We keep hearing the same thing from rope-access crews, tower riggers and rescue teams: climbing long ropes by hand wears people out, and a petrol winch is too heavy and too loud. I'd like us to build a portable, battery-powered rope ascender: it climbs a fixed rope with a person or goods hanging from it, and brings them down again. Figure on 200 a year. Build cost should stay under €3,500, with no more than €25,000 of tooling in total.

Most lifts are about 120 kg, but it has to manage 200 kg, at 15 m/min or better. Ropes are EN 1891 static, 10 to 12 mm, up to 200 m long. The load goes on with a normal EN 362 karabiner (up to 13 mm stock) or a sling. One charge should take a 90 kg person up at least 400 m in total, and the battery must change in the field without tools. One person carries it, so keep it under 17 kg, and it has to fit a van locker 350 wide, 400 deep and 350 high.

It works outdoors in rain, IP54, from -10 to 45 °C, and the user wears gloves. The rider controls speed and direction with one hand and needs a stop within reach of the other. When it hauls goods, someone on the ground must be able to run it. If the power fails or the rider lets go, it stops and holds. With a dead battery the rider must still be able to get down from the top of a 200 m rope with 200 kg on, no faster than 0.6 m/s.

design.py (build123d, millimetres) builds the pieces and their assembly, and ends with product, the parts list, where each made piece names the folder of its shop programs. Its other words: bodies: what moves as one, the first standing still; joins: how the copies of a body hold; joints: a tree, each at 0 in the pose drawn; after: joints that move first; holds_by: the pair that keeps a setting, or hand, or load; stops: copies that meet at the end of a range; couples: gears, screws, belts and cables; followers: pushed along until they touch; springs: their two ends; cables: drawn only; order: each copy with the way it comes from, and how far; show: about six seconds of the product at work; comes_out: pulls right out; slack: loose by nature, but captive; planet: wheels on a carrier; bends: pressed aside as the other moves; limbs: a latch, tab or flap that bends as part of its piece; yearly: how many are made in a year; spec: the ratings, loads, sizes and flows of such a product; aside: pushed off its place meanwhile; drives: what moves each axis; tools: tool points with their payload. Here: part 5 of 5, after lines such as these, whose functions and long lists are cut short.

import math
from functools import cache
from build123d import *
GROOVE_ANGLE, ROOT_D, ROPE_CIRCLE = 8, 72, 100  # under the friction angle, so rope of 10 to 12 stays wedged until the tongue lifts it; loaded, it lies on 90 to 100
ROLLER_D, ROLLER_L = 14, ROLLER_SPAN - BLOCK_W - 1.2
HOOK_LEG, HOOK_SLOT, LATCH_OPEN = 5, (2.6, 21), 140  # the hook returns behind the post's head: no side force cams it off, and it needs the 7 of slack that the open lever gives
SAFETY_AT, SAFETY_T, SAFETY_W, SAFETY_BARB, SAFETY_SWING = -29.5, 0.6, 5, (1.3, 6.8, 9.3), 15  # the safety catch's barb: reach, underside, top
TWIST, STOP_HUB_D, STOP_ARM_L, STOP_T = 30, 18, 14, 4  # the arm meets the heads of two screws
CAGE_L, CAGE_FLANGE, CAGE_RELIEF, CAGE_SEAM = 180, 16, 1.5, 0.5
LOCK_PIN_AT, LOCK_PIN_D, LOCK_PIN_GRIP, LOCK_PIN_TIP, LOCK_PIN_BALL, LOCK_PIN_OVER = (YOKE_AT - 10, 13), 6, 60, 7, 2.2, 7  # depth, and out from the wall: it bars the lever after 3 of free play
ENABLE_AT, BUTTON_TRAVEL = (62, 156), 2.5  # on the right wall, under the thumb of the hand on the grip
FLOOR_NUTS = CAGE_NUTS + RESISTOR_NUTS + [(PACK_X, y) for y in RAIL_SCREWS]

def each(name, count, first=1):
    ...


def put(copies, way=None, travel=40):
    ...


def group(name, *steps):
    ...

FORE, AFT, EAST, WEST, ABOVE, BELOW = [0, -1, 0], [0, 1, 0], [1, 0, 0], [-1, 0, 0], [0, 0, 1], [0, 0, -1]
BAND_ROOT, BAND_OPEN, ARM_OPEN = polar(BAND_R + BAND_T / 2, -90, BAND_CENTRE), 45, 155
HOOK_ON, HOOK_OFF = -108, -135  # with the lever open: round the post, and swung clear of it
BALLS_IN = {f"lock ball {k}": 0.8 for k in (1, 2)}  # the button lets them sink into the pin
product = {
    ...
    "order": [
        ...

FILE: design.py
        put(each("Corner post", 4), AFT, 10), put(each("Front screw, thread lock", 4), FORE, 25), put("Gasket-1", AFT, 280),
        group("shell", group("left", put("Left shell-1"), put([f"Floor nut-{k + 1}" for k, (x, _) in enumerate(FLOOR_NUTS) if x < 0], ABOVE, 8), put(each("Guard nut", 4), EAST, 8)),
              group("right", put("Right shell-1"), put([f"Floor nut-{k + 1}" for k, (x, _) in enumerate(FLOOR_NUTS) if x > 0], ABOVE, 8), put(each("Wall nut", 4), WEST, 8)),
              put("@left"), put("@right", EAST, 10), put(["Grommet-1", "Strain relief grommet-1"], ABOVE, 8), put("Grip lead grommet-1", WEST, 8), put("Lever boot-1", WEST, 55),
              group("lever guard", put(["Lock pin-1", "Lock pin handle-1", *each("Lock ball", 2)]),
                    {**put("Lever guard-1", BELOW, LOCK_PIN_GRIP + 10), "aside": {f"Lock ball-{k}": [0, way * BALLS_IN[f"lock ball {k}"], 0] for k, way in ((1, 1), (2, -1))}}),
              put("@lever guard", WEST, 10), put(each("Guard screw, thread lock", 4), WEST, 50),
              put("Emergency stop body-1", WEST, 15), put("Emergency stop head-1", WEST, 10), put("Main switch-1", WEST, 40), put(each("Panel nut", 2), EAST, 35), put("Emergency stop contacts-1", EAST, 10),
              put(["Enable switch-1", "Enable button-1"], EAST, 40), put("Panel nut-3", WEST, 35), put("Radio receiver-1", EAST, 15), put("Aerial-1", WEST, 12),
              group("handle", put("Grip shaft-1"), put("Grip-1", ABOVE, 200),
                    *[step for k, way in ((1, BELOW), (2, ABOVE)) for step in (group(f"bracket {k}", put(f"Handle bracket-{k}"), put(f"Grip bush-{k}", [-v for v in way], 10)), put(f"@bracket {k}", way, 30))],
                    put(["Potentiometer-1", "Potentiometer rotor-1"], ABOVE, 12), put(each("Potentiometer screw", 2), ABOVE, 18), put("Stop arm-1", BELOW, 12),
                    put(each("Stop screw, thread lock", 2), BELOW, 18), put("Drain plug-1", BELOW, 8), put("Cup plug-1", ABOVE, 8), put(each("Pusher", 2), WEST, 26), put(each("Pusher spring", 2), WEST, 24)),
              put("@handle", EAST, 10), put(each("Bracket screw, thread lock", 4), EAST, 15),
              put("Leg-1", BELOW, 10), put(each("Leg screw, thread lock", 2), BELOW, 15),
              put(each("Resistor spacer", 4), BELOW, 10), put("Dump resistor-1", BELOW, 10), put(each("Resistor screw, thread lock", 4), BELOW, 20),
              put("Fan shield-1", FORE, 10), put(["Fan frame-1", "Fan rotor-1"], FORE, 10), put(each("Fan screw, thread lock", 4), FORE, 45),
              group("rail", put("Battery rail-1"), put(["Rail plug-1", "Plug mount-1"], ABOVE, 15), put("Plug seal-1", AFT, 18)), put("@rail", BELOW, 10), put(each("Rail screw, thread lock", 3), BELOW, 18),
              {"put": ["Cage-1"], "path": [[0, 0, -3], [0, CAGE_FLANGE, 0], [0, 0, -100]]}, put(each("Cage screw, thread lock", 4), BELOW, 105)),
        put("@shell", AFT, 280), put("Release lever-1", WEST, 80), put("Release knob-1", WEST, 15),
        group("back", put("Rear plate-1"), put("Gasket-2", FORE, 8), put("Thermal pad-1", FORE, 8), put(each("Board spacer", 6), FORE, 8), put("Controller board-1", FORE, 10), put(each("Board screw, thread lock", 6), FORE, 15),
              put("Battery keeper-1", AFT, 15), group("drum", put("Drum cooler-1"), put("Governor drum-1", FORE, 25)), put(each("Cooler spacer", 3), AFT, 10), put("@drum", AFT, 10),
              put(each("Cowl spacer", 3), AFT, 10), put("Cowl-1", AFT, 65), put(each("Cowl screw, thread lock", 3), AFT, 85), put("Warning label-1", AFT, 10)),
        put("@back", AFT, 100), put(each("Rear screw, thread lock", 4), AFT, 25),
        group("battery", put("Battery lid-1"), put("Plunger insert-1", BELOW, 15), put("Battery plug-1", FORE, 170), put("Cell pad-2", BELOW, 8), put(["Battery gasket-1", *each("Boss O-ring", 2)], BELOW, 15),
              group("cells", put("Cell holder-1"), put(each("Cell", 13), ABOVE, 15), put("Cell holder-2", ABOVE, 15), put(each("Cell link", 12)[::2], BELOW, 5), put(each("Cell link", 12)[1::2], ABOVE, 5),
                    put("Battery management board-1", AFT, 10), put("Plus tab-1", ABOVE, 10), put("Minus tab-1", BELOW, 10)),
              put("@cells", BELOW, 15), group("case", put("Battery case-1"), put("Cell pad-1", ABOVE, 80)), put("@case", BELOW, 85), put(each("Lid screw", 2), BELOW, 85)),
        put("@battery", AFT, 210), put(["Plunger body-1", "Plunger-1"], BELOW, 25),
    ],
    "show": [
        {"move": {"safety catch": SAFETY_SWING}, "seconds": 0.2},
        {"move": {"latch": LATCH_OPEN, "hook": HOOK_ON}, "seconds": 0.6},
        {"move": {"hook": HOOK_OFF}, "seconds": 0.2},
        {"move": {"band": BAND_OPEN}, "seconds": 0.6},
        {"move": {"band arm": 80}, "seconds": 0.5},
        {"move": {"band arm": 0}, "seconds": 0.5},
        {"move": {"band": 0}, "seconds": 0.5},
        {"move": {"hook": HOOK_ON}, "seconds": 0.2},
        {"move": {"latch": 0, "hook": 0}, "seconds": 0.5},
        {"move": {"safety catch": 0, "enable button": BUTTON_TRAVEL}, "seconds": 0.2},
        {"move": {"grip": TWIST}, "seconds": 0.3},
        {"move": {"sheave": 720, "roller": round(-720 * ROPE_CIRCLE / ROLLER_D)}, "seconds": 1.8, "steady": True},
        {"move": {"grip": -TWIST}, "seconds": 0.4},
        {"move": {"sheave": 360, "roller": round(-360 * ROPE_CIRCLE / ROLLER_D), "fan": 1800}, "seconds": 1, "steady": True},
        {"move": {"grip": 0, "enable button": 0}, "seconds": 0.3},
    ],
    "spec": {"grams": 13000, "volts": 46.8, "watts": 970, "ip": 54, "use": "outdoor", "celsius": [-10, 45],
             "loads": [{"on": "Load eye-1", "newtons": 1960, "way": BELOW}, {"joint": "sheave", "newton_metres": 105}]},
}
